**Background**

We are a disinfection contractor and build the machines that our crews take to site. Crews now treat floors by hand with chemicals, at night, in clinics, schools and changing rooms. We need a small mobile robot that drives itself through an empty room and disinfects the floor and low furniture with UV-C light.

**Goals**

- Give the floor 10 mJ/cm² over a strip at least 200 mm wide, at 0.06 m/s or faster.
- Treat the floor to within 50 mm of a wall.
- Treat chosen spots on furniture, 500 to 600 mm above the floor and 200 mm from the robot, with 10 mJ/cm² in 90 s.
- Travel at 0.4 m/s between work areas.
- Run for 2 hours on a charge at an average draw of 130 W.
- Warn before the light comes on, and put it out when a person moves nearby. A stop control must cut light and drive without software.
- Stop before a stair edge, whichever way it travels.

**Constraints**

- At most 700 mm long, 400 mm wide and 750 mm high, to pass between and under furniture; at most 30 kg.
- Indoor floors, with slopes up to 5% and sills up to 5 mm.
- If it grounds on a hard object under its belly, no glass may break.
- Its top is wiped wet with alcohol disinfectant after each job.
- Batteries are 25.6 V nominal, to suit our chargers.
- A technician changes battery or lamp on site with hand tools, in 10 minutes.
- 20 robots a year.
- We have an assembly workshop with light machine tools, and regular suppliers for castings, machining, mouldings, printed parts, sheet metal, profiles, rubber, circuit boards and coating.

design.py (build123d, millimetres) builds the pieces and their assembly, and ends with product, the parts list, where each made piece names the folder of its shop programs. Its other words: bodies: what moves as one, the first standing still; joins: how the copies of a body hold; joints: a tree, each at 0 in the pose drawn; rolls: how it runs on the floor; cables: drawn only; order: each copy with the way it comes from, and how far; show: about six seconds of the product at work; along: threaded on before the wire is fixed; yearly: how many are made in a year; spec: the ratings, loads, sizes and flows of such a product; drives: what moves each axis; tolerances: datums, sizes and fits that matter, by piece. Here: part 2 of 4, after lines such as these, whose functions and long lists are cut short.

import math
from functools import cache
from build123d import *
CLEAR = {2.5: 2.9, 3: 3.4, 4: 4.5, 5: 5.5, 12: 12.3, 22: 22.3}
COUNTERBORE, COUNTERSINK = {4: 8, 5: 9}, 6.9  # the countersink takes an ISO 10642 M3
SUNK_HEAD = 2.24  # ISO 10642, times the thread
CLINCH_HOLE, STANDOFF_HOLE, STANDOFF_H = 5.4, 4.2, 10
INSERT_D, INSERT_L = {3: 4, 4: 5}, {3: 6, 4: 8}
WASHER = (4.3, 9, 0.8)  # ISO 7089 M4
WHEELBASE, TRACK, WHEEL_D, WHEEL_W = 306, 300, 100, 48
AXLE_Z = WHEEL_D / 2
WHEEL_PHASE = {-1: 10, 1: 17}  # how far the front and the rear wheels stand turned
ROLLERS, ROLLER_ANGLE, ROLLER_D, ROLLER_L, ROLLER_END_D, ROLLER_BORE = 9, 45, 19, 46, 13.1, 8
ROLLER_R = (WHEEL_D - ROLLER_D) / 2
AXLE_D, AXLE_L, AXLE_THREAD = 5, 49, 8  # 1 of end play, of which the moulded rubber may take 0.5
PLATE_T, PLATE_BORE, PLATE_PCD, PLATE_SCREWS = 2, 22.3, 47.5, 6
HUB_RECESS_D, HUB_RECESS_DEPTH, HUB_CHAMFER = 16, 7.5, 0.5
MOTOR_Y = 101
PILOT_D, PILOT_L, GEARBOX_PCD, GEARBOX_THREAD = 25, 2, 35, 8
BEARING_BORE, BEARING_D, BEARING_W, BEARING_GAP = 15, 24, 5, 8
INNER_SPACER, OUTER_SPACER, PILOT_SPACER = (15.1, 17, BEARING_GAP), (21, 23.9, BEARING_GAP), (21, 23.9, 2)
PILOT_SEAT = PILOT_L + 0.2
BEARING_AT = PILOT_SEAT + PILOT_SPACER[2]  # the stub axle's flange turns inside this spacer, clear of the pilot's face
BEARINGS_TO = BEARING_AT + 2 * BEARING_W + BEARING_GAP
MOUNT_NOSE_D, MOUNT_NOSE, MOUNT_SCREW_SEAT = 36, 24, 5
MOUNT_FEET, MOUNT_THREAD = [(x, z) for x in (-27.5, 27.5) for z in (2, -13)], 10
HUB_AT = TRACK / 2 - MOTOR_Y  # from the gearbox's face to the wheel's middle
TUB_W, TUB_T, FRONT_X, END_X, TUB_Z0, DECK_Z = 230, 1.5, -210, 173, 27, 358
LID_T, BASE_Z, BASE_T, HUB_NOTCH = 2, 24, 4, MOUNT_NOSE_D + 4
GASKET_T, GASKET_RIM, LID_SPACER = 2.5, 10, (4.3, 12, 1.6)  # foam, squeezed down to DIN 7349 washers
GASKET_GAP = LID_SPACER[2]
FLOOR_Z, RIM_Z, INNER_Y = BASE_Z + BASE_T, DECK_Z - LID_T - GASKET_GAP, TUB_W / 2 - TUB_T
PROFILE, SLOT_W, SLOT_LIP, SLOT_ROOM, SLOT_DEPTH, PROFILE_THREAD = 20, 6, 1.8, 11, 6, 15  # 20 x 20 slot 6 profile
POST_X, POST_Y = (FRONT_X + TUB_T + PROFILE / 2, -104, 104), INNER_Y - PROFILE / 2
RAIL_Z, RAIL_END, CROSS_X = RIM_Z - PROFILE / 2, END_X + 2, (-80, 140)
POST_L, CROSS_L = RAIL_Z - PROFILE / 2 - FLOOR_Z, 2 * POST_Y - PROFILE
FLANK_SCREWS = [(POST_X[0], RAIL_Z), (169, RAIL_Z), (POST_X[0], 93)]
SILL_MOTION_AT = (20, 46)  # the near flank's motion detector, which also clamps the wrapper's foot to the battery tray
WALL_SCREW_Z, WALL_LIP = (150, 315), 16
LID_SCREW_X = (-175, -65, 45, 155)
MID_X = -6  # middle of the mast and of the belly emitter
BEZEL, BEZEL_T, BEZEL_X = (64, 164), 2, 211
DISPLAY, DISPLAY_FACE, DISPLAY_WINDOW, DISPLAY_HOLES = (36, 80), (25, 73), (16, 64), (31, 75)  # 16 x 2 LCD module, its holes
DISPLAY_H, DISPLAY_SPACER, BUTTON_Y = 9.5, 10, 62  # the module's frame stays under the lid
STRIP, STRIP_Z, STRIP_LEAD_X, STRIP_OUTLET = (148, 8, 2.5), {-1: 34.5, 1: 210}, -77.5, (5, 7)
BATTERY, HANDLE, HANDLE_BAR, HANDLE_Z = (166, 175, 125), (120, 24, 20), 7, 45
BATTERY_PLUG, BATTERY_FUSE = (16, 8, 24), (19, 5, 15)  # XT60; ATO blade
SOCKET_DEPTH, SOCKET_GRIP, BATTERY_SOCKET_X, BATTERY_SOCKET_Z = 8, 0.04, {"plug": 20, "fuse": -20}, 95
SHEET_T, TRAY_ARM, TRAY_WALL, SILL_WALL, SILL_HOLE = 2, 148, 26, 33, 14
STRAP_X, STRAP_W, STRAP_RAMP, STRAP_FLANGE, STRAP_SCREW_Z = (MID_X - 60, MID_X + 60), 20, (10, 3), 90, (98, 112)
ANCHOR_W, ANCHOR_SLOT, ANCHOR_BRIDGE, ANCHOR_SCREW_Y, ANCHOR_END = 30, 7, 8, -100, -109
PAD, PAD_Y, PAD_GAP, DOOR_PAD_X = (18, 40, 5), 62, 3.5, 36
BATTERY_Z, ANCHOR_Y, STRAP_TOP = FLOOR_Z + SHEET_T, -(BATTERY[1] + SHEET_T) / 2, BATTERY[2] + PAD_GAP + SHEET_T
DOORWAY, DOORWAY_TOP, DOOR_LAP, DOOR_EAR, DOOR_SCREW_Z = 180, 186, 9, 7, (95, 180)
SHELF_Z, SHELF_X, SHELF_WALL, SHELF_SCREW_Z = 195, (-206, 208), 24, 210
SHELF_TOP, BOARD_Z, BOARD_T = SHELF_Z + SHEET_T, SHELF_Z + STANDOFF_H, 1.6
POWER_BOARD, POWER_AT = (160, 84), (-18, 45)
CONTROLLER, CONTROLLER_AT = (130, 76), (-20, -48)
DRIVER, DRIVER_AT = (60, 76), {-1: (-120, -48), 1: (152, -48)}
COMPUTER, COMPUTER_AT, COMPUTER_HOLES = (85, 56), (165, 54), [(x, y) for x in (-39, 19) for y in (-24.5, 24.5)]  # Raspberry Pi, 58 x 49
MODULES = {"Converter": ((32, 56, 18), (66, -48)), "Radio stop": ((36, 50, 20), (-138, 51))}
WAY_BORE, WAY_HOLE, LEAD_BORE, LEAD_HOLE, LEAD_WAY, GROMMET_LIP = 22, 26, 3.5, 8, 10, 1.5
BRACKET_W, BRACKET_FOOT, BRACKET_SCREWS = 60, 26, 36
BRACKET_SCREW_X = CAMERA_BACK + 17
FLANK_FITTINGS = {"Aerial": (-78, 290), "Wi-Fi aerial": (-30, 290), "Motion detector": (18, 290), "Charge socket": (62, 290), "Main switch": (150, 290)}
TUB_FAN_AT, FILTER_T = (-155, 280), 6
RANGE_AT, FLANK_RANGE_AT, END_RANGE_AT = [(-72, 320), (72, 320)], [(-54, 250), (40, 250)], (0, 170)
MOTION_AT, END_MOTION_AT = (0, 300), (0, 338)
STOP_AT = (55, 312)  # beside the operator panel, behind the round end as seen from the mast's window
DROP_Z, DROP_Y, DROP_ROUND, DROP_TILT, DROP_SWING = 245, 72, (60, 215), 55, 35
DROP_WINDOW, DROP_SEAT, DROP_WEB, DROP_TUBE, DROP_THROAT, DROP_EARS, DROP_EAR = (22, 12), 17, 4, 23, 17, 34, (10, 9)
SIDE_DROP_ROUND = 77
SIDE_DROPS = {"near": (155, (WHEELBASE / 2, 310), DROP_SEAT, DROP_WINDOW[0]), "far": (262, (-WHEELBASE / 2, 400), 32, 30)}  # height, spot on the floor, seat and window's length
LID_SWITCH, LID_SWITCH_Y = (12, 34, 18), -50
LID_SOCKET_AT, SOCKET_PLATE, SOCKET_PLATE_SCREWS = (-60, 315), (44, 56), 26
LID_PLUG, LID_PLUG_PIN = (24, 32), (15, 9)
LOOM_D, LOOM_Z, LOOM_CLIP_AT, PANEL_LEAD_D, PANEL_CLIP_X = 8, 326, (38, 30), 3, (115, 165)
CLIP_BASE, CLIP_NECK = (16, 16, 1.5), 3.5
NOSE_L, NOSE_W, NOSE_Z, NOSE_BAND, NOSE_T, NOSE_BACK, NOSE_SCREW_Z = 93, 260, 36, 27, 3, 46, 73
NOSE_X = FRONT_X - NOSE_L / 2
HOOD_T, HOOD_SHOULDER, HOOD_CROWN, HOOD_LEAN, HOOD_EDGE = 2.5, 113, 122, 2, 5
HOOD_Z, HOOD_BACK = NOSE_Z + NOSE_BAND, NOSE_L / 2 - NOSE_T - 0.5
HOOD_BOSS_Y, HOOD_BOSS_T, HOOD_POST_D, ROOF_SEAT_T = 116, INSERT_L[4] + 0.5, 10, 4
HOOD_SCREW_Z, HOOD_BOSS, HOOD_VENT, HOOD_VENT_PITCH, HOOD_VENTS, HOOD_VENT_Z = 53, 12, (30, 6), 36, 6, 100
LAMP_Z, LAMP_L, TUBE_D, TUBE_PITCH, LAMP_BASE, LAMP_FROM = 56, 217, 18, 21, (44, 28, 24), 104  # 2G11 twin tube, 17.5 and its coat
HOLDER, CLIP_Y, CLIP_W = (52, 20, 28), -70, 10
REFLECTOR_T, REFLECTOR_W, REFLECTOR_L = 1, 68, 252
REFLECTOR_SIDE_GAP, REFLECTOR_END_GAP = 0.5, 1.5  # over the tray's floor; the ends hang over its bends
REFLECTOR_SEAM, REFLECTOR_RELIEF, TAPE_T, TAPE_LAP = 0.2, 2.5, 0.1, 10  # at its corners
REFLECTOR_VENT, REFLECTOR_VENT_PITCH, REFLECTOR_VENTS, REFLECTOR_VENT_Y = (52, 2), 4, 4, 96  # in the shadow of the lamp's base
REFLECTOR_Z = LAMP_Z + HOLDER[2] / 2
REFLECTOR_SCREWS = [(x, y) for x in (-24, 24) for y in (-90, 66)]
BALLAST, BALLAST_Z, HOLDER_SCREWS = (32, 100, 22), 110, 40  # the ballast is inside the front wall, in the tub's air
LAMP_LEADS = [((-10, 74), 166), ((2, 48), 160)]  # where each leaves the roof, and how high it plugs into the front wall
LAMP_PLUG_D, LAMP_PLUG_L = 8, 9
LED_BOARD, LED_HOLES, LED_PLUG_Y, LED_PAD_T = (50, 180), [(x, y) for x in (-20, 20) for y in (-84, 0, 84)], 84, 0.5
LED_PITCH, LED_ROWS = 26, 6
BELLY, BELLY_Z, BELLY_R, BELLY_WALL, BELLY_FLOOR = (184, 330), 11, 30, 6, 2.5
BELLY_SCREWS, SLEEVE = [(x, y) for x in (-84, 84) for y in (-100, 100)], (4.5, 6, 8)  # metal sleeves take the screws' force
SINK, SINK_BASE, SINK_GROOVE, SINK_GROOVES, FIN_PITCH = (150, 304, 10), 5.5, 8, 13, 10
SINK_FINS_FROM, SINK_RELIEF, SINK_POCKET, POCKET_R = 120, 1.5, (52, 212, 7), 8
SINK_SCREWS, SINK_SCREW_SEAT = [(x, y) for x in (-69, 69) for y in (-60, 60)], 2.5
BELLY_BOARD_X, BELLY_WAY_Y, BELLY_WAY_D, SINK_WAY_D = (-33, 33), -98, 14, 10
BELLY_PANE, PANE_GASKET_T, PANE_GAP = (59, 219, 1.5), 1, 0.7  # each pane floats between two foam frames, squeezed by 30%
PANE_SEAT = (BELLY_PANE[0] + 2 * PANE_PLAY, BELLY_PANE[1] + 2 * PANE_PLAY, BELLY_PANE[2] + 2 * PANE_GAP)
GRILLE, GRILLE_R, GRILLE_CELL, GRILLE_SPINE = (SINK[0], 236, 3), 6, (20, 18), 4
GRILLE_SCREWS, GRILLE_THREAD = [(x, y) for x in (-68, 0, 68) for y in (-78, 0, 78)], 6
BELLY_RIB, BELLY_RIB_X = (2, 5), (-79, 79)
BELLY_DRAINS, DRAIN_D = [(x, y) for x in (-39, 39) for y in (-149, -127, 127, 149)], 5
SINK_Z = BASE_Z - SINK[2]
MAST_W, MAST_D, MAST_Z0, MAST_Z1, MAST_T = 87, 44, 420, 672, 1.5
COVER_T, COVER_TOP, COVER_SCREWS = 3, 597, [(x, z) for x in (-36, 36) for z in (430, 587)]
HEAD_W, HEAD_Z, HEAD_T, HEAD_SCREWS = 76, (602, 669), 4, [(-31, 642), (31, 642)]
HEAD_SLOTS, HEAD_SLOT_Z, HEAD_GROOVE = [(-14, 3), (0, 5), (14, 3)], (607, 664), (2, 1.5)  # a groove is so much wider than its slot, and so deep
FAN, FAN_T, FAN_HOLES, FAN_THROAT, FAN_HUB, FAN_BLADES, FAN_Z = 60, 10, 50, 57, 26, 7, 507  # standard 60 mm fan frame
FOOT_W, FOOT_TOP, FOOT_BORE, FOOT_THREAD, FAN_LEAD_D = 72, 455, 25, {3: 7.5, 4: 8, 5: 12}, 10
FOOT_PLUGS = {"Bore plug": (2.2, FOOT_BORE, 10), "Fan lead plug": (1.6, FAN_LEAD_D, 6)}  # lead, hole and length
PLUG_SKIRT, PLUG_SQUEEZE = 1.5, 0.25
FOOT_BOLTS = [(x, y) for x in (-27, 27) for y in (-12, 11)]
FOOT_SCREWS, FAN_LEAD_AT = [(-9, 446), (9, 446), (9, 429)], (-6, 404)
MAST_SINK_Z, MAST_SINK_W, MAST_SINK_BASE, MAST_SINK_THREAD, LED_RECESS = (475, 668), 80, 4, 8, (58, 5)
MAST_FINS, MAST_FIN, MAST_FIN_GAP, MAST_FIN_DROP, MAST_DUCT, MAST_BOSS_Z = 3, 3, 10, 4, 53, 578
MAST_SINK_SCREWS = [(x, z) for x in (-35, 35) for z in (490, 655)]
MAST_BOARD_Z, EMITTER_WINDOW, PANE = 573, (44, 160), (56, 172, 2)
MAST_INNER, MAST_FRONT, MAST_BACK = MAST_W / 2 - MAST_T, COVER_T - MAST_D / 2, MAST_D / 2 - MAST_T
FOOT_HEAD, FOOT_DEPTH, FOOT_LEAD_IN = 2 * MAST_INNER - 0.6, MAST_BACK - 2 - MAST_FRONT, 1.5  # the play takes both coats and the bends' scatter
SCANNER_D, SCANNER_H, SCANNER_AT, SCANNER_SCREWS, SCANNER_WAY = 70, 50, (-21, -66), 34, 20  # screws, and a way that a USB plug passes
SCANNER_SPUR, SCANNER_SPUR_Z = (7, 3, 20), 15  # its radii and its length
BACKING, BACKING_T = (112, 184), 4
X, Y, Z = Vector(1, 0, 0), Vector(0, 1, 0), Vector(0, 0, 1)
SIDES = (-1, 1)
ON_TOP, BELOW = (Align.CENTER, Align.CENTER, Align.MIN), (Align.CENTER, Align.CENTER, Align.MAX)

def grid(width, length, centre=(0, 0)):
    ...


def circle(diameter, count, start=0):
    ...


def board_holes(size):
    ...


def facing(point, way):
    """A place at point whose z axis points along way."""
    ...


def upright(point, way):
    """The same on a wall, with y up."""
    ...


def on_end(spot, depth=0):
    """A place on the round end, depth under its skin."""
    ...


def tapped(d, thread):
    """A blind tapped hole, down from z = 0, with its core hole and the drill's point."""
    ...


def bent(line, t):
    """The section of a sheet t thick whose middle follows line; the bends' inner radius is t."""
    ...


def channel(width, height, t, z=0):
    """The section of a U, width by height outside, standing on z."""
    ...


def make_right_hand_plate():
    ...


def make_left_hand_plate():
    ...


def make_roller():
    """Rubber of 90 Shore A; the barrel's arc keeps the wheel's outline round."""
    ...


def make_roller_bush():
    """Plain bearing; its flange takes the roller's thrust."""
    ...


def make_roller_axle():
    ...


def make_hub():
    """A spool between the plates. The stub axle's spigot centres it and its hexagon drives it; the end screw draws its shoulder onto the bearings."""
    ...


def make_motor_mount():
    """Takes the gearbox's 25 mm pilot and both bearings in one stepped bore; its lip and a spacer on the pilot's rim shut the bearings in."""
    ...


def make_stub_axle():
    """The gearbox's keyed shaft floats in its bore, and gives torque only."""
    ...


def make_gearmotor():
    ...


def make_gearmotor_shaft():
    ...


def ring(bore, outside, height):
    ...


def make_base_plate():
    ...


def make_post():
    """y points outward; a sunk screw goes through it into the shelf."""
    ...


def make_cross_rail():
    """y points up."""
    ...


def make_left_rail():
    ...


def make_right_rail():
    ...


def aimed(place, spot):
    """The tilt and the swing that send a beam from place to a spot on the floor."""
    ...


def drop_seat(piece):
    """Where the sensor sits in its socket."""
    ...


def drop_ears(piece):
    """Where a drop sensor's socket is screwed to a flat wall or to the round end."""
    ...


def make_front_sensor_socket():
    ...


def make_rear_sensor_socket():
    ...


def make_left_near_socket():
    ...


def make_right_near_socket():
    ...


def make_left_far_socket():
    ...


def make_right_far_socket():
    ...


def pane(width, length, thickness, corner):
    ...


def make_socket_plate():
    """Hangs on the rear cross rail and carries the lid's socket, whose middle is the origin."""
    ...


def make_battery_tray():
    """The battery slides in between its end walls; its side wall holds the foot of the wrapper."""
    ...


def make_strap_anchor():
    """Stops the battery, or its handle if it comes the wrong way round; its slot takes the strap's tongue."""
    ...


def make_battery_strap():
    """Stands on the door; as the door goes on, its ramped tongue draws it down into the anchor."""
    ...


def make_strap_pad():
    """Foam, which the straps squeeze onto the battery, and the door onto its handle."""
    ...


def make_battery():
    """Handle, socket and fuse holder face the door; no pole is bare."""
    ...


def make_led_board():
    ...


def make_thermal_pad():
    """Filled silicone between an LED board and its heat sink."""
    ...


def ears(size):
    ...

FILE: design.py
def hood_body(inset):
    """The hood's shape, drawn in by inset: a leaning front wall under an arched roof."""
    front, back = inset - NOSE_L / 2, HOOD_BACK - inset
    eaves = (front + HOOD_LEAN, HOOD_SHOULDER - inset), (back, HOOD_SHOULDER - inset)
    with BuildPart(mode=Mode.PRIVATE) as body:
        with BuildSketch(Plane.XZ) as section:
            with BuildLine():
                Polyline(eaves[0], (front, HOOD_Z), (back, HOOD_Z), eaves[1])
                ThreePointArc(eaves[1], (0, HOOD_CROWN - inset), eaves[0])
            make_face()
            fillet([v for v in section.vertices() if v.Y > HOOD_Z + 1], HOOD_EDGE + 2 - inset)
        extrude(amount=NOSE_W / 2 - inset, both=True)
        fillet([e for e in body.edges() if abs(e.center().Y) > NOSE_W / 2 - inset - 0.1 and e.center().Z > HOOD_Z + 1], HOOD_EDGE - inset)
    return body.part


def make_hood():
    """Sits on the tray's rim; all of it stays outside the reflector."""
    hanger, seat = REFLECTOR_Z + REFLECTOR_T, HOOD_CROWN - 1
    bosses = [(NOSE_T - NOSE_L / 2, s * HOOD_BOSS_Y, HOOD_Z) for s in SIDES]
    with BuildPart() as room:
        add(hood_body(HOOD_T))
        with Locations(*((x, y, hanger) for x, y in REFLECTOR_SCREWS)):  # four posts carry the reflector
            Cylinder(HOOD_POST_D / 2, HOOD_CROWN, align=ON_TOP, mode=Mode.SUBTRACT)
        with Locations(*bosses):  # a rib runs up the front wall from each boss
            Box(2 * HOOD_BOSS_T, HOOD_BOSS, HOOD_CROWN, align=ON_TOP, mode=Mode.SUBTRACT)
        with Locations(*((x, y, seat - ROOF_SEAT_T) for (x, y), _ in LAMP_LEADS)):
            Cylinder(LEAD_HOLE, 2 * ROOF_SEAT_T, align=ON_TOP, mode=Mode.SUBTRACT)
    with BuildPart() as hood:
        add(hood_body(0))
        add(room.part, mode=Mode.SUBTRACT)
        with Locations(*bosses):  # two bosses are screwed to the tray's front wall
            Box(HOOD_BOSS_T, HOOD_BOSS, HOOD_Z - HOOD_SCREW_Z + HOOD_BOSS / 2, align=(Align.MIN, Align.CENTER, Align.MAX))
        with Locations(*HOOD_BOSSES):
            Hole(INSERT_D[4] / 2, HOOD_BOSS_T)
        with Locations(*((x, y, hanger) for x, y in REFLECTOR_SCREWS)):
            Hole(INSERT_D[3] / 2, INSERT_L[3] + 2)
        with BuildSketch(Plane.YZ.offset(HOOD_BACK)), Locations((0, HOOD_VENT_Z)), GridLocations(HOOD_VENT_PITCH, 0, HOOD_VENTS, 1):  # warm air leaves toward the tub
            SlotOverall(*HOOD_VENT)
        extrude(amount=-HOOD_T, mode=Mode.SUBTRACT)
        with Locations(*((HOOD_BACK, s * POST_Y, HOOD_Z) for s in SIDES)):  # room for the tray's screws
            Box(4 * HOOD_T, 11, NOSE_SCREW_Z + 6 - HOOD_Z, align=ON_TOP, mode=Mode.SUBTRACT)
        with Locations(*((x, y, seat) for (x, y), _ in LAMP_LEADS)):
            Hole(LEAD_HOLE / 2, 2 * ROOF_SEAT_T)
    return hood.part


def make_reflector():
    """A box of bright sheet that carries lamp holder and clip. It opens only toward the guard, and so keeps the UV-C off the nylon hood."""
    t, depth = REFLECTOR_T, REFLECTOR_TOP_Z - NOSE_Z - NOSE_T
    across, along = (Plane(Z * REFLECTOR_TOP_Z, x_dir=way, z_dir=Z.cross(way)) for way in (X, Y))  # y points down
    with BuildPart() as reflector:
        extrude(across * channel(REFLECTOR_W, depth - REFLECTOR_SIDE_GAP, t), amount=REFLECTOR_L / 2 - t - REFLECTOR_SEAM, both=True)
        with Locations(*((0, s * REFLECTOR_L / 2, REFLECTOR_TOP_Z) for s in SIDES)):  # corner reliefs
            Box(REFLECTOR_W, 2 * REFLECTOR_RELIEF, 2 * REFLECTOR_RELIEF, mode=Mode.SUBTRACT)
        extrude(along * channel(REFLECTOR_L, depth - REFLECTOR_END_GAP, t), amount=REFLECTOR_W / 2 - REFLECTOR_RELIEF, both=True)
        with Locations(*((0, s * (REFLECTOR_L - t) / 2, REFLECTOR_TOP_Z - REFLECTOR_RELIEF) for s in SIDES)):  # each end laps over the edges of both sides
            Box(REFLECTOR_W, t, depth - REFLECTOR_END_GAP - REFLECTOR_RELIEF, align=BELOW)
        for d, spots in ((CLEAR[3], REFLECTOR_SCREWS + HOLDER_FIXINGS), (LEAD_WAY, [(0, HOLDER_Y)])):
            with Locations(*((x, y, REFLECTOR_Z) for x, y in spots)):
                Hole(d / 2, t)
        with BuildSketch(Plane.XY.offset(REFLECTOR_Z)), Locations((0, REFLECTOR_VENT_Y)), GridLocations(0, REFLECTOR_VENT_PITCH, 1, REFLECTOR_VENTS):  # warm air rises into the hood
            SlotOverall(*REFLECTOR_VENT)
        extrude(amount=t, mode=Mode.SUBTRACT)
    return reflector.part


def make_corner_tape():
    """Aluminium foil, folded over a corner of the reflector to shut its relief against the light; its creases are left out"""
    with BuildPart() as tape:
        with Locations((TAPE_T, TAPE_T, TAPE_T)):
            Box(TAPE_LAP, TAPE_LAP, TAPE_LAP, align=Align.MAX)
        Box(TAPE_LAP, TAPE_LAP, TAPE_LAP, align=Align.MAX, mode=Mode.SUBTRACT)
    return tape.part


def make_uv_lamp():
    """Along -y from the seat of its 2G11 base."""
    with BuildPart() as lamp:
        with BuildSketch(Plane.XZ):
            RectangleRounded(LAMP_BASE[0], LAMP_BASE[2], 8)
        extrude(amount=LAMP_BASE[1])
        with BuildSketch(Plane.XZ), GridLocations(TUBE_PITCH, 0, 2, 1):
            Circle(TUBE_D / 2)
        extrude(amount=LAMP_L)
        fillet(lamp.edges().group_by(Axis.Y)[0], 5)
        with Locations(facing((0, 16 - LAMP_L, 0), X)):
            Cylinder(4, TUBE_PITCH)
        with BuildSketch(Plane.XZ), GridLocations(11, 0, 4, 1):
            Circle(1.2)
        extrude(amount=-6.5)
    return lamp.part


def make_lamp_holder():
    with BuildPart() as holder:
        Box(*HOLDER, align=(Align.CENTER, Align.MIN, Align.CENTER))
        fillet(holder.edges().filter_by(Axis.Y).group_by(Axis.Z)[0], 5)
        with BuildSketch(Plane.XZ), GridLocations(11, 0, 4, 1):
            Circle(1.2)
        extrude(amount=-8, mode=Mode.SUBTRACT)
        with Locations(*((s * HOLDER_SCREWS / 2, HOLDER[1] / 2, HOLDER[2] / 2) for s in SIDES)):
            Hole(1.5, 8)
    return holder.part


def make_lamp_clip():
    with BuildPart() as clip:
        with BuildSketch(Plane.XZ):
            SlotCenterToCenter(TUBE_PITCH, TUBE_D + 2)
            with Locations((0, HOLDER[2] / 4)):
                Rectangle(12, HOLDER[2] / 2)
            SlotCenterToCenter(TUBE_PITCH, TUBE_D, mode=Mode.SUBTRACT)
            with Locations((0, -TUBE_D / 2)):
                Rectangle(TUBE_PITCH + 12, TUBE_D - 4, mode=Mode.SUBTRACT)
        extrude(amount=CLIP_W / 2, both=True)
        with Locations((0, 0, HOLDER[2] / 2)):
            Hole(1.5, HOLDER[2] / 2)
    return clip.part


# Belly emitter: x = 0 is its middle

def make_belly_tray():
    """Frames the grille, and fends for the fins; its ends are open above, so that they breathe. With 11 under it, the robot takes sills of 6 at most."""
    with BuildPart() as tray:
        with BuildSketch(Plane.XY.offset(BELLY_Z)):
            RectangleRounded(*BELLY, BELLY_R)
        extrude(amount=BASE_Z - BELLY_Z)
        fillet(tray.edges().group_by(Axis.Z)[0], 4)
        with BuildSketch(Plane.XY.offset(BELLY_Z + BELLY_FLOOR)):
            RectangleRounded(BELLY[0] - 2 * BELLY_WALL, BELLY[1] - 2 * BELLY_WALL, BELLY_R - BELLY_WALL)
            with Locations(*BELLY_SCREWS):
                Circle(7, mode=Mode.SUBTRACT)
        extrude(amount=BASE_Z - BELLY_Z, mode=Mode.SUBTRACT)
        with BuildSketch(Plane.XY.offset(BELLY_Z + BELLY_FLOOR)):
            with Locations(*((x, 0) for x in BELLY_RIB_X)):
                Rectangle(BELLY_RIB[0], BELLY[1] - BELLY_WALL)
            RectangleRounded(BELLY[0] - BELLY_WALL, BELLY[1] - BELLY_WALL, BELLY_R, mode=Mode.INTERSECT)
        extrude(amount=BELLY_RIB[1])
        with BuildSketch(Plane.XY.offset(BELLY_Z)):
            RectangleRounded(GRILLE[0] + 2, GRILLE[1] + 2, GRILLE_R + 1)
            with Locations(*BELLY_DRAINS):
                Circle(DRAIN_D / 2)
        extrude(amount=BELLY_FLOOR, mode=Mode.SUBTRACT)
        with Locations(*(facing((x, y, BELLY_Z), -Z) for x, y in BELLY_SCREWS)):
            CounterBoreHole(SLEEVE[1] / 2, 5, BASE_Z - SLEEVE[2] - BELLY_Z)
    return tray.part


def make_belly_heat_sink():
    """Flat bar. Each LED board lies in a pocket, behind a sunk quartz pane; rim and middle rib bear the grille, the back lies on the base plate, and the ends are finned."""
    with BuildPart() as sink:
        Box(*SINK, align=ON_TOP)
        for width, length, depth in (PANE_SEAT, SINK_POCKET):
            with BuildSketch(), Locations(*((x, 0) for x in BELLY_BOARD_X)):
                RectangleRounded(width, length, POCKET_R)
            extrude(amount=depth, mode=Mode.SUBTRACT)
        with BuildSketch(Plane.XY.offset(SINK_BASE)), GridLocations(FIN_PITCH, SINK[1], SINK_GROOVES, 2):
            SlotCenterToCenter(SINK[1] - 2 * SINK_FINS_FROM, SINK_GROOVE, rotation=90)
        extrude(amount=SINK[2], mode=Mode.SUBTRACT)
        with Locations(*((x - MID_X, y, SINK[2]) for x, y in ANCHOR_SCREWS)):  # room for the tips of the anchors' screws
            Hole(SINK_GROOVE / 2, SINK_RELIEF)
        for d, spots in ((3, BELLY_BOARD_SCREWS), (SINK_WAY_D, [(x, BELLY_WAY_Y) for x in BELLY_BOARD_X])):
            with Locations(*spots):
                Hole(d / 2)
        with Locations(*down(SINK_SCREWS, 0)):
            CounterBoreHole(CLEAR[4] / 2, COUNTERBORE[4] / 2, SINK_SCREW_SEAT)
        with Locations(*down(GRILLE_SCREWS, 0)):
            add(tapped(3, GRILLE_THREAD), mode=Mode.SUBTRACT)
    return sink.part


def make_belly_grille():
    """The skid under the panes, with a cell under each LED. It bears on the heat sink, metal to metal, and carries the whole robot on one bar
    without reaching the glass; with its screws out, the panes lift out."""
    with BuildPart() as grille:
        with BuildSketch():
            RectangleRounded(*GRILLE[:2], GRILLE_R)
            with Locations(*((x, 0) for x in BELLY_BOARD_X)), GridLocations(GRILLE_CELL[0] + GRILLE_SPINE, LED_PITCH, 2, LED_ROWS):
                RectangleRounded(*GRILLE_CELL, 3, mode=Mode.SUBTRACT)
        extrude(amount=GRILLE[2])
        with Locations(*down(GRILLE_SCREWS, 0)):
            CounterSinkHole(CLEAR[3] / 2, COUNTERSINK / 2, counter_sink_angle=90)
    return grille.part


def make_pane_gasket():
    """Self-adhesive silicone foam, on both faces of a belly pane."""
    with BuildPart() as gasket:
        with BuildSketch():
            RectangleRounded(*BELLY_PANE[:2], POCKET_R)
            RectangleRounded(*SINK_POCKET[:2], POCKET_R, mode=Mode.SUBTRACT)
        extrude(amount=PANE_GASKET_T)
    return gasket.part


# Mast: x = 0 is its middle

def make_mast_foot():
    """Its head fills the housing; the leads pass up its bore, and leave it through sealing plugs."""
    neck, head = FOOT_W / 2, FOOT_HEAD / 2
    with BuildPart() as foot:
        with BuildSketch(Plane.XZ.offset(-MAST_FRONT)) as outline:
            half = [(neck, DECK_Z), (neck, MAST_Z0 - 2 * (head - neck)), (head, MAST_Z0), (head, FOOT_TOP - 2 * FOOT_LEAD_IN), (head - FOOT_LEAD_IN, FOOT_TOP)]
            Polygon(*half, *((-x, z) for x, z in half[::-1]), align=None)
            fillet(outline.vertices().group_by(Axis.Y)[1], 12)
        extrude(amount=-FOOT_DEPTH)
        Hole(FOOT_BORE / 2, FOOT_TOP)
        with Locations(facing((FAN_LEAD_AT[0], MAST_FRONT, FAN_LEAD_AT[1]), -Y)):
            Hole(FAN_LEAD_D / 2, -MAST_FRONT)
        with Locations(*(facing((x, y, DECK_Z), -Z) for x, y in FOOT_BOLTS)):
            add(tapped(5, FOOT_THREAD[5]), mode=Mode.SUBTRACT)
        with Locations(*(facing((s * head, y, z), X * s) for s in SIDES for y, z in FOOT_SCREWS)):
            add(tapped(4, FOOT_THREAD[4]), mode=Mode.SUBTRACT)
        with Locations(*(facing((x, MAST_FRONT, z), -Y) for x, z in COVER_SCREWS if z < FOOT_TOP)):
            add(tapped(3, FOOT_THREAD[3]), mode=Mode.SUBTRACT)
    return foot.part


def make_mast_housing():
    side, back, top, t = MAST_W / 2 - MAST_T / 2, MAST_BACK + MAST_T / 2, MAST_Z1 - MAST_T / 2, MAST_T
    with BuildPart() as housing:
        section = Plane.XY.offset(MAST_Z0) * bent([(-side, -MAST_D / 2), (-side, back), (side, back), (side, -MAST_D / 2)], t)
        extrude(section, amount=MAST_Z1 - MAST_Z0, dir=Z)
        with Locations((0, MAST_D / 2, MAST_Z1)):  # corner reliefs
            Box(MAST_W, 4 * t + 1, 4 * t + 2, mode=Mode.SUBTRACT)
        extrude(Plane.YZ * bent([(back, MAST_Z1 - 5 * t), (back, top), (-MAST_D / 2, top)], t), amount=MAST_INNER - t - 0.2, both=True)
        with BuildSketch(Plane.XZ.offset(-MAST_D / 2)):
            with Locations((0, MAST_BOARD_Z)):
                RectangleRounded(*EMITTER_WINDOW, 4)
            with Locations(*MAST_SINK_SCREWS):
                Circle(CLEAR[3] / 2)
        extrude(amount=t, mode=Mode.SUBTRACT)
        with Locations(*(facing((0, y, z), X) for y, z in FOOT_SCREWS)):
            Hole(CLEAR[4] / 2 + 0.25, MAST_W)
    return housing.part


def make_roof_seal():
    """Self-adhesive silicone foam under the housing's roof; it presses on both side walls, and shuts the roof's slits and corners."""
    return pane(2 * MAST_INNER + 1, MAST_BACK - MAST_FRONT, GASKET_T, 0.5)


def mast_sink_threads():
    """M3 holes as (mouth, way in, length): the blind ones, and those that go through."""
    back = [((x, MAST_BACK, z), -Y) for x, z in MAST_SINK_SCREWS]
    blind = [*(((x, MAST_FRONT, z), Y) for x, z in COVER_SCREWS + HEAD_SCREWS if z > FOOT_TOP), *(hole for hole in back if hole[0][2] > MAST_BOSS_Z)]
    return ([(*hole, MAST_SINK_THREAD) for hole in blind],
            [*((*hole, LED_RECESS[1] + MAST_SINK_BASE) for hole in back if hole not in blind),
             *(((x, MAST_BACK - LED_RECESS[1], MAST_BOARD_Z + z), -Y, MAST_SINK_BASE) for x, z in LED_HOLES)])


def make_mast_heat_sink():
    """Flat bar: a recess for the LED board behind; in front, fins and two bosses for cover and head."""
    (low, high), root = MAST_SINK_Z, MAST_BACK - LED_RECESS[1] - MAST_SINK_BASE
    front = (Align.CENTER, Align.MAX, Align.MIN)
    with BuildPart() as sink:
        with Locations((0, MAST_BACK, low)):
            Box(MAST_SINK_W, MAST_BACK - root, high - low, align=front)
            Box(*LED_RECESS, high - low, align=front, mode=Mode.SUBTRACT)
        with Locations((0, root, MAST_BOSS_Z)):
            Box(MAST_SINK_W, root - MAST_FRONT, high - MAST_BOSS_Z, align=front)
            Box(MAST_DUCT, root - MAST_FRONT, high - MAST_BOSS_Z, align=front, mode=Mode.SUBTRACT)
        with Locations((0, root, low)), GridLocations(MAST_FIN + MAST_FIN_GAP, 0, MAST_FINS, 1):
            Box(MAST_FIN, root - MAST_FRONT - MAST_FIN_DROP, high - low, align=front)
        blind, through = mast_sink_threads()
        for mouth, way, length in blind:
            with Locations(facing(mouth, -way)):
                add(tapped(3, length), mode=Mode.SUBTRACT)
        for mouth, way, length in through:
            with Locations(facing(mouth, way)):
                Cylinder(1.5, length, align=ON_TOP, mode=Mode.SUBTRACT)
    return sink.part


def make_mast_cover():
    with BuildPart() as cover:
        with BuildSketch(Plane.XZ.offset(-MAST_FRONT)):
            with Locations((0, (MAST_Z0 + COVER_TOP) / 2)):
                RectangleRounded(2 * MAST_INNER - 0.8, COVER_TOP - MAST_Z0, 1)
            for d, spots in ((CLEAR[3] + 0.4, COVER_SCREWS), (3, grid(FAN_HOLES, FAN_HOLES, (0, FAN_Z))), (FAN_THROAT, [(0, FAN_Z)])):
                with Locations(*spots):
                    Circle(d / 2, mode=Mode.SUBTRACT)
        extrude(amount=COVER_T)
    return cover.part


def make_ribbed_head():
    """The mast's air outlet; y is up, and its face is z = 0."""
    low, high = HEAD_SLOT_Z
    with BuildPart() as head:
        with BuildSketch():
            with Locations((0, sum(HEAD_Z) / 2)):
                RectangleRounded(HEAD_W, HEAD_Z[1] - HEAD_Z[0], 2)
            for x, width in HEAD_SLOTS:
                with Locations((x, (low + high) / 2)):
                    SlotOverall(high - low, width, rotation=90, mode=Mode.SUBTRACT)
            with Locations(*HEAD_SCREWS):
                Circle(CLEAR[3] / 2, mode=Mode.SUBTRACT)
        extrude(amount=-HEAD_T)
        for x, width in HEAD_SLOTS:
            with Locations((x, (low + high) / 2)):
                Box(width + HEAD_GROOVE[0], 2 * (high - low), HEAD_GROOVE[1], align=BELOW, mode=Mode.SUBTRACT)
    return head.part


def make_fan():
    """60 mm axial fan; it blows toward -z."""
    with BuildPart() as fan:
        with BuildSketch():
            RectangleRounded(FAN, FAN, 4)
            Circle(FAN_THROAT / 2, mode=Mode.SUBTRACT)
            with Locations(*grid(FAN_HOLES, FAN_HOLES)):
                Circle(CLEAR[3] / 2, mode=Mode.SUBTRACT)
        extrude(amount=FAN_T)
        with Locations(Rot(0, 0, 45), Rot(0, 0, -45)):
            Box(FAN_THROAT + 2, 2.5, 1.2, align=ON_TOP)
        Cylinder(FAN_HUB / 2, FAN_T - 0.5, align=ON_TOP)
        root = Pos((FAN_HUB + FAN_THROAT) / 4 - 1, 0, 2) * Face.make_rect((FAN_THROAT - FAN_HUB) / 2, 2.4)
        with PolarLocations(0, FAN_BLADES):
            add(Solid.extrude_linear_with_rotation(root, (0, 0, 0), (0, 0, FAN_T - 3), 36))
    return fan.part


def make_fan_filter():
    with BuildPart() as guard:
        with BuildSketch():
            RectangleRounded(FAN + 2, FAN + 2, 4)
            with Locations(*grid(FAN_HOLES, FAN_HOLES)):
                Circle(CLEAR[3] / 2, mode=Mode.SUBTRACT)
            with GridLocations(0, 6, 1, 7):
                SlotOverall(42, 4, mode=Mode.SUBTRACT)
        extrude(amount=FILTER_T)
        Cylinder(FAN_THROAT / 2, FILTER_T - 2, align=ON_TOP, mode=Mode.SUBTRACT)
    return guard.part


def make_laser_scanner():
    with BuildPart() as scanner:
        with BuildSketch(Plane.XZ) as section:
            r = SCANNER_D / 2
            Polygon((0, 0), (r + 1, 0), (r + 1, 22), (r - 2, 22), (r - 2, 24), (r, 24), (r - 1, SCANNER_H), (0, SCANNER_H), align=None)
            fillet(section.vertices().group_by(Axis.Y)[-1].sort_by(Axis.X)[-1], 7)
        revolve(axis=Axis.Z)
        with Locations(Rot(0, 0, 35) * facing((0, -r, 35), Y)):
            Box(26, 11, 6, mode=Mode.SUBTRACT)
        with Locations(facing((r - 2, 0, SCANNER_SPUR_Z), X)):
            Cone(*SCANNER_SPUR, align=ON_TOP)
        with Locations(*grid(SCANNER_SCREWS, SCANNER_SCREWS)):
            Hole(1.5, 8)
    return scanner.part


# Bought fittings

# Panel fittings: thread, length behind the panel's face, and the outline in front of it as (radius, height)
BARRELS = {"Stop button": (22, 42, [(15, 0), (15, 6), (10, 6), (10, 14), (20, 14), (20, 22), (15, 27)]),
           "Main switch": (22, 42, [(15, 0), (15, 6), (12, 8), (10, 20)]),
           "Charge socket": (12, 20, [(8.5, 0), (8.5, 2), (6, 2), (6, 9)]),
           "Motion detector": (12, 16, [(7.3, 0), (7.3, 1.5), (5, 1.5), (3.5, 4)]),
           "Aerial": (12, 16, [(18, 0), (18, 6), (12, 14)]),
           "Wi-Fi aerial": (12, 16, [(20, 0), (20, 8), (14, 15)]),
           "Lid socket": (22, 18, [(13.5, 0), (13.5, 2.5)]),
           "Lamp socket": (12, 14, [(8, 0), (8, 2)]),
           "Range sensor": (12, 36, [(8, 0), (8, 2)]),
           "Drop sensor": (12, 30, [(8, 0), (8, 2)]),
           "Panel button": (12, 24, [(7.5, 0), (7, 1.5), (4.5, 1.5), (4.5, 2.2)])}


def barrel(name):
    thread, length, head = BARRELS[name]
    with BuildPart() as fitting:
        with BuildSketch(Plane.XZ):
            Polygon((0, -length), (thread / 2, -length), (thread / 2, 0), *head, (0, head[-1][1]), align=None)
        revolve(axis=Axis.Z)
    return fitting.part


def make_lamp_socket():
    with BuildPart() as socket:
        add(barrel("Lamp socket"))
        Hole(LAMP_PLUG_D / 2, LAMP_PLUG_L)
    return socket.part


def make_lamp_plug():
    """z = 0 is the wall's face."""
    with BuildPart() as plug:
        Cylinder(LAMP_PLUG_D / 2, 2 * LAMP_PLUG_L)
        chamfer(plug.edges().filter_by(GeomType.CIRCLE), 2 * HUB_CHAMFER)
    return plug.part


def make_lid_socket():
    with BuildPart() as socket:
        add(barrel("Lid socket"))
        Hole(LID_PLUG_PIN[0] / 2, LID_PLUG_PIN[1])
    return socket.part


def make_lid_plug():
    """z = 0 is the plate's face."""
    seat = BARRELS["Lid socket"][2][-1][1]
    with BuildPart() as plug, Locations((0, 0, seat)):
        Cylinder(LID_PLUG[0] / 2, LID_PLUG[1] - seat, align=ON_TOP)
        Cylinder(LID_PLUG_PIN[0] / 2, LID_PLUG_PIN[1] + seat, align=BELOW)
        chamfer(plug.edges().sort_by(Axis.Z)[0], 2 * HUB_CHAMFER)
    return plug.part


def make_display():
    """Two-line LCD module on four tapped spacers; z = 0 is their top."""
    with BuildPart() as display:
        with Locations((0, 0, -DISPLAY_SPACER)):
            Box(*DISPLAY, BOARD_T, align=BELOW)
        with BuildSketch(Plane.XY.offset(-DISPLAY_SPACER)):
            Rectangle(*DISPLAY_FACE)
        extrude(amount=DISPLAY_H)
        with Locations(*grid(*DISPLAY_HOLES)):
            Cylinder(2.3, DISPLAY_SPACER, align=BELOW)
            Hole(1.25, DISPLAY_SPACER)
    return display.part


def make_lid_switch():
    """z = 0 is its seat on the rail; y is up, and the lid holds its plunger in."""
    depth, width, height = LID_SWITCH
    with BuildPart() as switch:
        Box(width, height, depth, align=ON_TOP)
        with Locations((-10, 0, depth)):
            CounterBoreHole(CLEAR[4] / 2, 4.5, depth - 3)
        with Locations(facing((8, 0, depth / 2), Y)):
            Cylinder(2.5, DECK_Z - LID_T - RAIL_Z, align=ON_TOP)
    return switch.part


def make_warning_light():
    """Its moulded outlet takes the lead through the flank."""
    with BuildPart() as strip:
        Box(*STRIP, align=ON_TOP)
        with Locations((STRIP_LEAD_X - MID_X, 0)):
            Cylinder(STRIP_OUTLET[0] / 2 - 0.8, 2 * TUB_T, align=BELOW)
    return strip.part


def slab(*size):
    with BuildPart() as piece:
        Box(*size, align=ON_TOP)
    return piece.part


def grommet(bore, hole, wall):
    """Its groove runs from z = 0 to wall."""
    with BuildPart() as piece:
        with Locations((0, 0, wall / 2)):
            Cylinder(hole / 2 + GROMMET_LIP, wall + 3)
        fillet(piece.edges().filter_by(GeomType.CIRCLE), 1)
        with BuildSketch():
            Circle(hole)
            Circle(hole / 2, mode=Mode.SUBTRACT)
        extrude(amount=wall, mode=Mode.SUBTRACT)
        Hole(bore / 2)
    return piece.part


def cable_bush(bore, hole, wall):
    """z = 0 is under its flange."""
    with BuildPart() as bush:
        Cylinder(hole / 2, wall, align=BELOW)
        chamfer(bush.edges().sort_by(Axis.Z)[0], HUB_CHAMFER)
        Cylinder(hole / 2 + GROMMET_LIP, GROMMET_LIP, align=ON_TOP)
        Hole(bore / 2)
    return bush.part

def foot_plug(name):
    """A cap whose skirt seals in its hole, and whose roof seals round the lead."""
    d, hole, length = FOOT_PLUGS[name]
    with BuildPart() as cap:
        add(cable_bush(d, hole + 2 * PLUG_SQUEEZE, length))
        Cylinder(hole / 2 + PLUG_SQUEEZE - PLUG_SKIRT, length, align=BELOW, mode=Mode.SUBTRACT)
    return cap.part


def cable_clip(d):
    """Hangs from z = 0, and grips a cable of diameter d along x."""
    with BuildPart() as clip:
        Box(*CLIP_BASE, align=BELOW)
        Box(CLIP_BASE[0] / 2, d + 3, CLIP_NECK + d + 1.5, align=BELOW)
        with Locations(facing((0, 0, -CLIP_NECK - d / 2), X)):
            Hole(d / 2)
    return clip.part


def make_slot_nut():
    """M4 nut for slot 6, along x; z = 0 is the profile's face."""
    half = [(SLOT_W / 2 - 0.15, -0.4), (SLOT_W / 2 - 0.15, -SLOT_LIP), (SLOT_ROOM / 2 - 0.3, -SLOT_LIP), (SLOT_ROOM / 2 - 0.3, -3.2), (3.5, -4.9)]
    with BuildPart() as nut:
        with BuildSketch(Plane.YZ):
            Polygon(*half, *((-y, z) for y, z in half[::-1]), align=None)
        extrude(amount=5, both=True)
        Hole(2)
    return nut.part


@cache
def screw(kind, d, length):
    """ISO 7380 button head, ISO 4762 cap head or ISO 10642 countersunk head."""
    with BuildPart() as piece:
        Cylinder(d / 2, length, align=BELOW)
        chamfer(piece.edges().sort_by(Axis.Z)[0], 0.12 * d)
        top = {"ISO7380": 0.55 * d, "ISO4762": d, "ISO10642": 0}[kind]
        if kind == "ISO10642":
            Cone(d / 2, SUNK_HEAD * d / 2, (SUNK_HEAD - 1) * d / 2, align=BELOW)
        if kind == "ISO4762":
            Cylinder((1.5 * d + 1) / 2, top, align=ON_TOP)
        if kind == "ISO7380":
            with BuildSketch(Plane.XZ):
                with BuildLine():
                    Polyline((0.4 * d, top), (0, top), (0, 0), (0.95 * d, 0), (0.95 * d, 0.08 * d))
                    RadiusArc((0.95 * d, 0.08 * d), (0.4 * d, top), -1.1 * d)
                make_face()
            revolve(axis=Axis.Z)
        key = {"ISO7380": {2.5: 1.5, 3: 2, 4: 2.5, 5: 3}, "ISO4762": {3: 2.5, 4: 3, 5: 4}, "ISO10642": {3: 2}}[kind][d]
        with BuildSketch(Plane.XY.offset(top)):
            RegularPolygon(key / 2, 6, major_radius=False)
        extrude(amount=-(0.55 if kind == "ISO4762" else 0.35) * d, mode=Mode.SUBTRACT)
    return piece.part


def nut(d, across, height):
    with BuildPart() as piece:
        with BuildSketch():
            RegularPolygon(across / 2, 6, major_radius=False)
            Circle(d / 2, mode=Mode.SUBTRACT)
        extrude(amount=height)
    return piece.part


def insert(d):
    with BuildPart() as piece:
        Cylinder(INSERT_D[d] / 2, INSERT_L[d], align=BELOW)
        Hole(d / 2)
    return piece.part


def make_clinch_nut():
    with BuildPart() as piece:
        Cylinder(3.95, 2, align=ON_TOP)
        Cylinder(CLINCH_HOLE / 2, 0.9, align=BELOW)
        Hole(2)
    return piece.part


# Where things stand

CORNERS = {"front left": (-1, -1), "front right": (-1, 1), "rear left": (1, -1), "rear right": (1, 1)}
POST_AT = [(x, s * POST_Y) for x in POST_X for s in SIDES]
MOUNT_BOLTS = [(i * WHEELBASE / 2 + x, j * (MOTOR_Y + z)) for i, j in CORNERS.values() for x, z in MOUNT_FEET]
ANCHOR_SCREWS = [(x, ANCHOR_SCREW_Y) for x in STRAP_X]
STRAP_HOLES = [(x, BATTERY_Z + z) for x in STRAP_X for z in STRAP_SCREW_Z]
BATTERY_SOCKETS = {name: facing((x, BATTERY[1] / 2 - SOCKET_DEPTH, BATTERY_SOCKET_Z), Y) for name, x in BATTERY_SOCKET_X.items()}
DOOR_HOLES = [(x, z) for x in POST_X[1:] for z in DOOR_SCREW_Z]
BASE_THREADS = ANCHOR_SCREWS + [(MID_X + x, y) for x, y in SINK_SCREWS + BELLY_SCREWS]
BELLY_WAYS = [(MID_X + x, BELLY_WAY_Y) for x in BELLY_BOARD_X]
BELLY_BOARD_SCREWS = [(at + x, y) for at in BELLY_BOARD_X for x, y in LED_HOLES]
SCREW_TIPS = [(MID_X + x, y) for x, y in BELLY_BOARD_SCREWS]  # the base plate gives them room
LID_SCREWS = [(x, s * POST_Y) for x in LID_SCREW_X for s in SIDES]
SHELF_BOARDS = [(POWER_BOARD, POWER_AT), (CONTROLLER, CONTROLLER_AT), *((DRIVER, at) for at in DRIVER_AT.values())]
BOARD_POSTS = [(at[0] + x, at[1] + y) for size, at in SHELF_BOARDS for x, y in board_holes(size)]
COMPUTER_POSTS = [(COMPUTER_AT[0] + x, COMPUTER_AT[1] + y) for x, y in COMPUTER_HOLES]
SHELF_NUTS = [(x, y + ear) for size, (x, y) in MODULES.values() for ear in ears(size)] + [(BRACKET_SCREW_X, s * BRACKET_SCREWS / 2) for s in SIDES]
HOLDER_Y = LAMP_FROM + HOLDER[1] / 2
HOLDER_FIXINGS = [(s * HOLDER_SCREWS / 2, HOLDER_Y) for s in SIDES] + [(0, CLIP_Y)]
BALLAST_HOLES, LAMP_SOCKET_AT = [(ear, BALLAST_Z) for ear in ears(BALLAST)], [(y, z) for (_, y), z in LAMP_LEADS]
HOOD_BOSSES = [facing((NOSE_T - NOSE_L / 2, s * HOOD_BOSS_Y, HOOD_SCREW_Z), -X) for s in SIDES]
SIDE_SOCKETS = {f"{hand} {kind} socket": (on_end((s * SIDE_DROP_ROUND, z), TUB_T), (x, s * y), *sizes)
                for kind, (z, (x, y), *sizes) in SIDE_DROPS.items() for hand, s in zip(("Left", "Right"), SIDES)}
# Each kind of socket: whether its wall is curved, its tilt and swing, its seat, and its window's length
DROP_KINDS = {**{piece: (curved, DROP_TILT, 0, DROP_SEAT, DROP_WINDOW[0]) for piece, curved in (("Front sensor socket", False), ("Rear sensor socket", True))},
              **{piece: (True, *aimed(place, spot), *sizes) for piece, (place, spot, *sizes) in SIDE_SOCKETS.items()}}
DROPS = [*(("Front sensor socket", upright((FRONT_X + TUB_T, s * DROP_Y, DROP_Z), -X) * Rot(0, 0, -s * DROP_SWING)) for s in SIDES),
         *(("Rear sensor socket", on_end((s * DROP_ROUND[0], DROP_ROUND[1]), TUB_T)) for s in SIDES), *((piece, place) for piece, (place, *_) in SIDE_SOCKETS.items())]
DROP_SOCKETS, DROP_SENSORS = [place for _, place in DROPS], [place * drop_seat(piece) for piece, place in DROPS]
DROP_FIXINGS = [[place * ear for ear in drop_ears(piece)] for piece, place in DROPS]
NOSE, MIDDLE = Pos(NOSE_X, 0, 0), Pos(MID_X, 0, 0)


def up(spots, z):
    return [Pos(x, y, z) for x, y in spots]


def down(spots, z):
    return [facing((x, y, z), -Z) for x, y in spots]


def on_flank(spots, side, y):
    return [facing((x, side * y, z), Y * side) for x, z in spots]


def on_front(spots, x):
    return [facing((x, y, z), -X) for y, z in spots]


def each(frames, places):
    return [frame * place for frame in frames for place in places]


def lifted(places, by):
    return each(places, [Pos(0, 0, by)])


def reverse(places, by):
    """The places on the other side of a wall by thick."""
    return each(places, [Pos(0, 0, -by) * Rot(180, 0, 0)])


def behind_end(place, across):
    """The place of a nut whose flats bear inside the round end."""
    return reverse([place], TUB_W / 2 - math.sqrt(INNER_Y ** 2 - across ** 2 / 4))[0] * Rot(0, 0, 30)


def in_slot(places, under, along):
    """The slot nuts of screws that pass a plate under thick, in slots that run along."""
    return [Location(Plane((p * Pos(0, 0, -under)).position, x_dir=along, z_dir=Plane(p).z_dir)) for p in places]


MOTORS = [Location(Plane((i * WHEELBASE / 2, j * MOTOR_Y, AXLE_Z), x_dir=X * -j, z_dir=Y * j)) for i, j in CORNERS.values()]
SHAFTS = [motor * Rot(0, 0, WHEEL_PHASE[i]) for motor, (i, _) in zip(MOTORS, CORNERS.values())]
WHEELS, BEARINGS = lifted(SHAFTS, HUB_AT), each(MOTORS, [Pos(0, 0, z) for z in (BEARING_AT, BEARINGS_TO - BEARING_W)])
HANDS = [-i * j for i, j in CORNERS.values()]  # like hands stand on the diagonals
BOTH_ENDS = [Rot(0, 0, 0), Rot(0, 180, 0)]
PLATES = [lifted(each([wheel], BOTH_ENDS), WHEEL_W / 2) for wheel in WHEELS]
ROLLER_PLACES = [wheel * Rot(0, 0, 360 * k / ROLLERS) * Pos(0, ROLLER_R, 0) * Rot(0, hand * ROLLER_ANGLE, 0) for wheel, hand in zip(WHEELS, HANDS) for k in range(ROLLERS)]
RAILS = [Location(Plane((FRONT_X + TUB_T, s * POST_Y, RAIL_Z), x_dir=Y, z_dir=X)) for s in SIDES]
RAIL_FLANK_SCREWS = [p for s in SIDES for p in on_flank(FLANK_SCREWS[:2], s, TUB_W / 2)]
POST_FLANK_SCREWS = [p for s in SIDES for p in on_flank(FLANK_SCREWS[2:], s, TUB_W / 2)]
DOOR_SCREWS = on_flank(DOOR_HOLES, 1, TUB_W / 2 + TUB_T)
WALL_SCREWS = on_front([(s * POST_Y, z) for s in SIDES for z in WALL_SCREW_Z], FRONT_X)
NOSE_SCREWS = on_front([(s * POST_Y, NOSE_SCREW_Z) for s in SIDES], FRONT_X - NOSE_T)
SHELF_SCREWS = [facing((x, math.copysign(INNER_Y - SLOT_DEPTH, y), SHELF_SCREW_Z), Y * math.copysign(1, y)) for x, y in POST_AT]
STRAP_SCREWS, BALLAST_SCREWS = on_flank(STRAP_HOLES, 1, TUB_W / 2 + TUB_T), on_front(BALLAST_HOLES, FRONT_X)
STRAP_PADS = up([(x, s * PAD_Y) for x in STRAP_X for s in SIDES], BATTERY_Z + STRAP_TOP - SHEET_T)
DOOR_PADS = each(on_flank([(s * DOOR_PAD_X, BATTERY_Z + HANDLE_Z) for s in SIDES], 1, TUB_W / 2), [Rot(0, 0, 90)])
CLINCH_NUTS = [*down(SHELF_NUTS, SHELF_Z), *reverse(SHELF_SCREWS, PROFILE - SLOT_DEPTH + SHEET_T), *reverse(STRAP_SCREWS, TUB_T + SHEET_T)]
SWITCH_PLACE = facing((CROSS_X[1] + PROFILE / 2, LID_SWITCH_Y, RAIL_Z), X)
SWITCH_SCREW = SWITCH_PLACE * Pos(-10, 0, 3)
LID_SOCKET = upright((CROSS_X[1] - PROFILE / 2 - SHEET_T, *LID_SOCKET_AT), -X)
PLATE_FIXINGS = [LID_SOCKET * Pos(s * SOCKET_PLATE_SCREWS / 2, RAIL_Z - LID_SOCKET_AT[1]) for s in SIDES]
POST_NUTS = [*in_slot(POST_FLANK_SCREWS + WALL_SCREWS, TUB_T, Z), *in_slot(NOSE_SCREWS, TUB_T + NOSE_T, Z), *in_slot(DOOR_SCREWS, 2 * TUB_T, Z)]
RAIL_NUTS = [*in_slot(RAIL_FLANK_SCREWS, TUB_T, X), *in_slot(up(LID_SCREWS, DECK_Z), LID_T + GASKET_GAP, X)]
FITTING = {name: on_flank([spot], 1, TUB_W / 2)[0] for name, spot in FLANK_FITTINGS.items()}
STOP_BUTTON, LAMP_SOCKETS = on_end(STOP_AT), on_front(LAMP_SOCKET_AT, FRONT_X)
RANGE_SENSORS = [*on_front(RANGE_AT, FRONT_X), *on_flank(FLANK_RANGE_AT, 1, TUB_W / 2), on_end(END_RANGE_AT)]
MOTION_DETECTORS = [*on_front([MOTION_AT], FRONT_X), FITTING["Motion detector"], on_end(END_MOTION_AT), *on_flank([SILL_MOTION_AT], -1, TUB_W / 2)]
BUTTONS = up([(BEZEL_X, s * BUTTON_Y) for s in SIDES], DECK_Z + BEZEL_T)
# The M12 fittings by name, and where their nuts stand
PANEL_NUTS = {**{f"Drop sensor-{k}": nut for k, nut in enumerate(reverse(DROP_SENSORS, DROP_WEB), 1)},
              **{f"{piece}-{k}": behind_end(place, 18) if place.position.X > END_X else reverse([place], TUB_T)[0]
                 for piece, places in (("Range sensor", RANGE_SENSORS), ("Motion detector", MOTION_DETECTORS), ("Lamp socket", LAMP_SOCKETS),
                                       *((name, [FITTING[name]]) for name in ("Charge socket", "Aerial", "Wi-Fi aerial"))) for k, place in enumerate(places, 1)},
              "Motion detector-4": reverse(MOTION_DETECTORS[3:], TUB_T + SHEET_T)[0],
              **{f"Panel button-{k}": nut for k, nut in enumerate(reverse(BUTTONS, BEZEL_T + LID_T), 1)}}
TUB_FAN_SCREWS = on_flank(grid(FAN_HOLES, FAN_HOLES, TUB_FAN_AT), 1, TUB_W / 2 + FILTER_T)
# Both fans blow inward: the tub takes its air through the filter, and lets it out by the slots in the base.
FANS = [MIDDLE * on_flank([(0, FAN_Z)], -1, MAST_D / 2)[0], *on_flank([TUB_FAN_AT], 1, INNER_Y - FAN_T)]
LED_BOARDS = lifted(each([MIDDLE], [*(Pos(x, 0, SINK_Z + SINK_POCKET[2]) * Rot(180, 0, 0) for x in BELLY_BOARD_X), facing((0, MAST_BACK - LED_RECESS[1], MAST_BOARD_Z), Y)]), LED_PAD_T)
BELLY_PANES = each([MIDDLE], up([(x, 0) for x in BELLY_BOARD_X], SINK_Z + PANE_GAP))
FOOT_PLUG_AT = {"Bore plug": MIDDLE * Pos(0, 0, FOOT_TOP), "Fan lead plug": MIDDLE * facing((FAN_LEAD_AT[0], MAST_FRONT, FAN_LEAD_AT[1]), -Y)}
PANEL_CLIPS, LOOM_CLIP = up([(x, 0) for x in PANEL_CLIP_X], DECK_Z - LID_T), Pos(*LOOM_CLIP_AT, DECK_Z - LID_T - BACKING_T) * Rot(0, 0, 90)
ROOF_GROMMETS = each([NOSE], down([at for at, _ in LAMP_LEADS], HOOD_CROWN - 1 - ROOF_SEAT_T))
REFLECTOR_TOP_Z = REFLECTOR_Z + REFLECTOR_T
REFLECTOR_CORNERS = [place * Rot(0, 0, turn) for place, turn in zip(up(grid(REFLECTOR_W, REFLECTOR_L), REFLECTOR_TOP_Z), (180, 90, 270, 0))]

if __name__ == "__main__":
    def copies(piece, places):
        return [place * piece for place in places]

    assembly = Compound(children=[
        make_base_plate(),  # Base plate-1
        *copies(make_motor_mount(), MOTORS),  # Motor mount
        *copies(screw("ISO7380", 5, 12), down(MOUNT_BOLTS, BASE_Z)),  # Mount bolt, thread lock
        *copies(make_gearmotor(), MOTORS),  # Gearmotor
        *copies(make_gearmotor_shaft(), SHAFTS),  # Gearmotor shaft
        *copies(screw("ISO4762", 4, 12), each(MOTORS, up(circle(GEARBOX_PCD, 4, 45), MOUNT_SCREW_SEAT))),  # Gearbox screw, thread lock
        *copies(ring(18, BEARING_D, BEARING_W), BEARINGS),  # Bearing outer ring
        *copies(ring(BEARING_BORE, 17.9, BEARING_W), BEARINGS),  # Bearing inner ring
        *copies(ring(*OUTER_SPACER), lifted(MOTORS, BEARING_AT + BEARING_W)),  # Outer spacer
        *copies(ring(*PILOT_SPACER), lifted(MOTORS, PILOT_SEAT)),  # Pilot spacer
        *copies(ring(*INNER_SPACER), lifted(MOTORS, BEARING_AT + BEARING_W)),  # Inner spacer
        *copies(make_stub_axle(), SHAFTS),  # Stub axle
        *copies(make_hub(), WHEELS),  # Hub
        *copies(ring(*WASHER), lifted(WHEELS, WHEEL_W / 2 - HUB_RECESS_DEPTH)),  # End washer
        *copies(screw("ISO4762", 4, 25), lifted(WHEELS, WHEEL_W / 2 - HUB_RECESS_DEPTH + WASHER[2])),  # End screw, thread lock
        *copies(make_left_hand_plate(), [p for pair, hand in zip(PLATES, HANDS) if hand < 0 for p in pair]),  # Left-hand plate
        *copies(make_right_hand_plate(), [p for pair, hand in zip(PLATES, HANDS) if hand > 0 for p in pair]),  # Right-hand plate
        *copies(screw("ISO7380", 4, 8), each(sum(PLATES, []), up(circle(PLATE_PCD, PLATE_SCREWS, 90), 0))),  # Plate screw, thread lock
        *copies(make_roller(), ROLLER_PLACES),  # Roller
        *copies(make_roller_bush(), lifted(each(ROLLER_PLACES, BOTH_ENDS), ROLLER_L / 2)),  # Roller bush
        *copies(make_roller_axle(), ROLLER_PLACES),  # Roller axle
        *copies(screw("ISO7380", 3, 8), lifted(each(ROLLER_PLACES, BOTH_ENDS), AXLE_L / 2 + PLATE_T)),  # Axle screw, thread lock
        *copies(make_front_sensor_socket(), DROP_SOCKETS[:2]),  # Front sensor socket
        *copies(make_rear_sensor_socket(), DROP_SOCKETS[2:4]),  # Rear sensor socket
        DROP_SOCKETS[4] * make_left_near_socket(),  # Left near socket-1
        DROP_SOCKETS[5] * make_right_near_socket(),  # Right near socket-1
        DROP_SOCKETS[6] * make_left_far_socket(),  # Left far socket-1
        DROP_SOCKETS[7] * make_right_far_socket(),  # Right far socket-1
        *copies(insert(3), sum(DROP_FIXINGS, [])),  # Socket insert
        *copies(screw("ISO7380", 3, 6), lifted(sum(DROP_FIXINGS, []), TUB_T)),  # Socket screw, nylon patch
        *copies(barrel("Drop sensor"), DROP_SENSORS),  # Drop sensor
        MIDDLE * Pos(0, 0, SINK_Z) * make_belly_heat_sink(),  # Belly heat sink-1
        *copies(screw("ISO7380", 4, 12), each([MIDDLE], down(SINK_SCREWS, SINK_Z + SINK_SCREW_SEAT) + down(BELLY_SCREWS, BASE_Z - SLEEVE[2]))),  # Belly screw, nylon patch
        *copies(make_led_board(), LED_BOARDS),  # LED board
        *copies(make_thermal_pad(), LED_BOARDS),  # Thermal pad
        *copies(screw("ISO7380", 3, 6), each(LED_BOARDS, up(LED_HOLES, BOARD_T))),  # LED board screw, nylon patch
        *copies(pane(*BELLY_PANE, POCKET_R), BELLY_PANES),  # Belly window
        *copies(make_pane_gasket(), each(BELLY_PANES, [Pos(0, 0, z) for z in (BELLY_PANE[2], -PANE_GASKET_T)])),  # Pane gasket
        MIDDLE * Pos(0, 0, BELLY_Z) * make_belly_grille(),  # Belly grille-1
        *copies(screw("ISO10642", 3, 8), each([MIDDLE], down(GRILLE_SCREWS, BELLY_Z + (COUNTERSINK - SUNK_HEAD * 3) / 2))),  # Grille screw, nylon patch
        MIDDLE * make_belly_tray(),  # Belly tray-1
        *copies(ring(*SLEEVE), each([MIDDLE], down(BELLY_SCREWS, BASE_Z))),  # Tray sleeve
        make_battery_tray(),  # Battery tray-1
        Pos(0, 0, BATTERY_Z) * make_battery(),  # Battery-1
        Pos(0, 0, BATTERY_Z) * BATTERY_SOCKETS["fuse"] * slab(*BATTERY_FUSE),  # Main fuse-1
        Pos(0, 0, BATTERY_Z) * BATTERY_SOCKETS["plug"] * slab(*BATTERY_PLUG),  # Battery plug-1
        *copies(make_strap_anchor(), up([(x, 0) for x in STRAP_X], BATTERY_Z)),  # Strap anchor
        *copies(make_battery_strap(), up([(x, 0) for x in STRAP_X], BATTERY_Z)),  # Battery strap
        *copies(make_strap_pad(), STRAP_PADS + DOOR_PADS),  # Strap pad
        *copies(screw("ISO7380", 4, 8), up(ANCHOR_SCREWS, BATTERY_Z + SHEET_T)),  # Anchor screw, nylon patch
        *copies(screw("ISO7380", 4, 8), STRAP_SCREWS),  # Strap screw, nylon patch
        *copies(cable_bush(SINK_WAY_D, BELLY_WAY_D, SHEET_T + BASE_T), up(BELLY_WAYS, BATTERY_Z)),  # Cable bush
        *copies(make_post(), [Pos(x, y, FLOOR_Z) * Rot(0, 0, 180 * (y < 0)) for x, y in POST_AT]),  # Post
        *copies(screw("ISO7380", 5, 16), down(POST_AT, BASE_Z)),  # Post bolt, thread lock
        RAILS[0] * make_left_rail(),  # Left rail-1
        RAILS[1] * make_right_rail(),  # Right rail-1
        *copies(make_cross_rail(), [upright((x, -CROSS_L / 2, RAIL_Z), Y) for x in CROSS_X]),  # Cross rail
        *copies(screw("ISO4762", 5, 25), [*(p for s in SIDES for p in on_flank([(x, RAIL_Z) for x in CROSS_X], s, INNER_Y - SLOT_DEPTH)), *up(POST_AT, RIM_Z - SLOT_DEPTH)]),  # Rail bolt, thread lock
        *copies(make_slot_nut(), POST_NUTS + RAIL_NUTS + in_slot([SWITCH_SCREW], 3, Y) + in_slot(PLATE_FIXINGS, SHEET_T, Y)),  # Slot nut
        LID_SOCKET * make_socket_plate(),  # Socket plate-1
        *copies(screw("ISO7380", 4, 6), PLATE_FIXINGS),  # Socket plate screw, thread lock
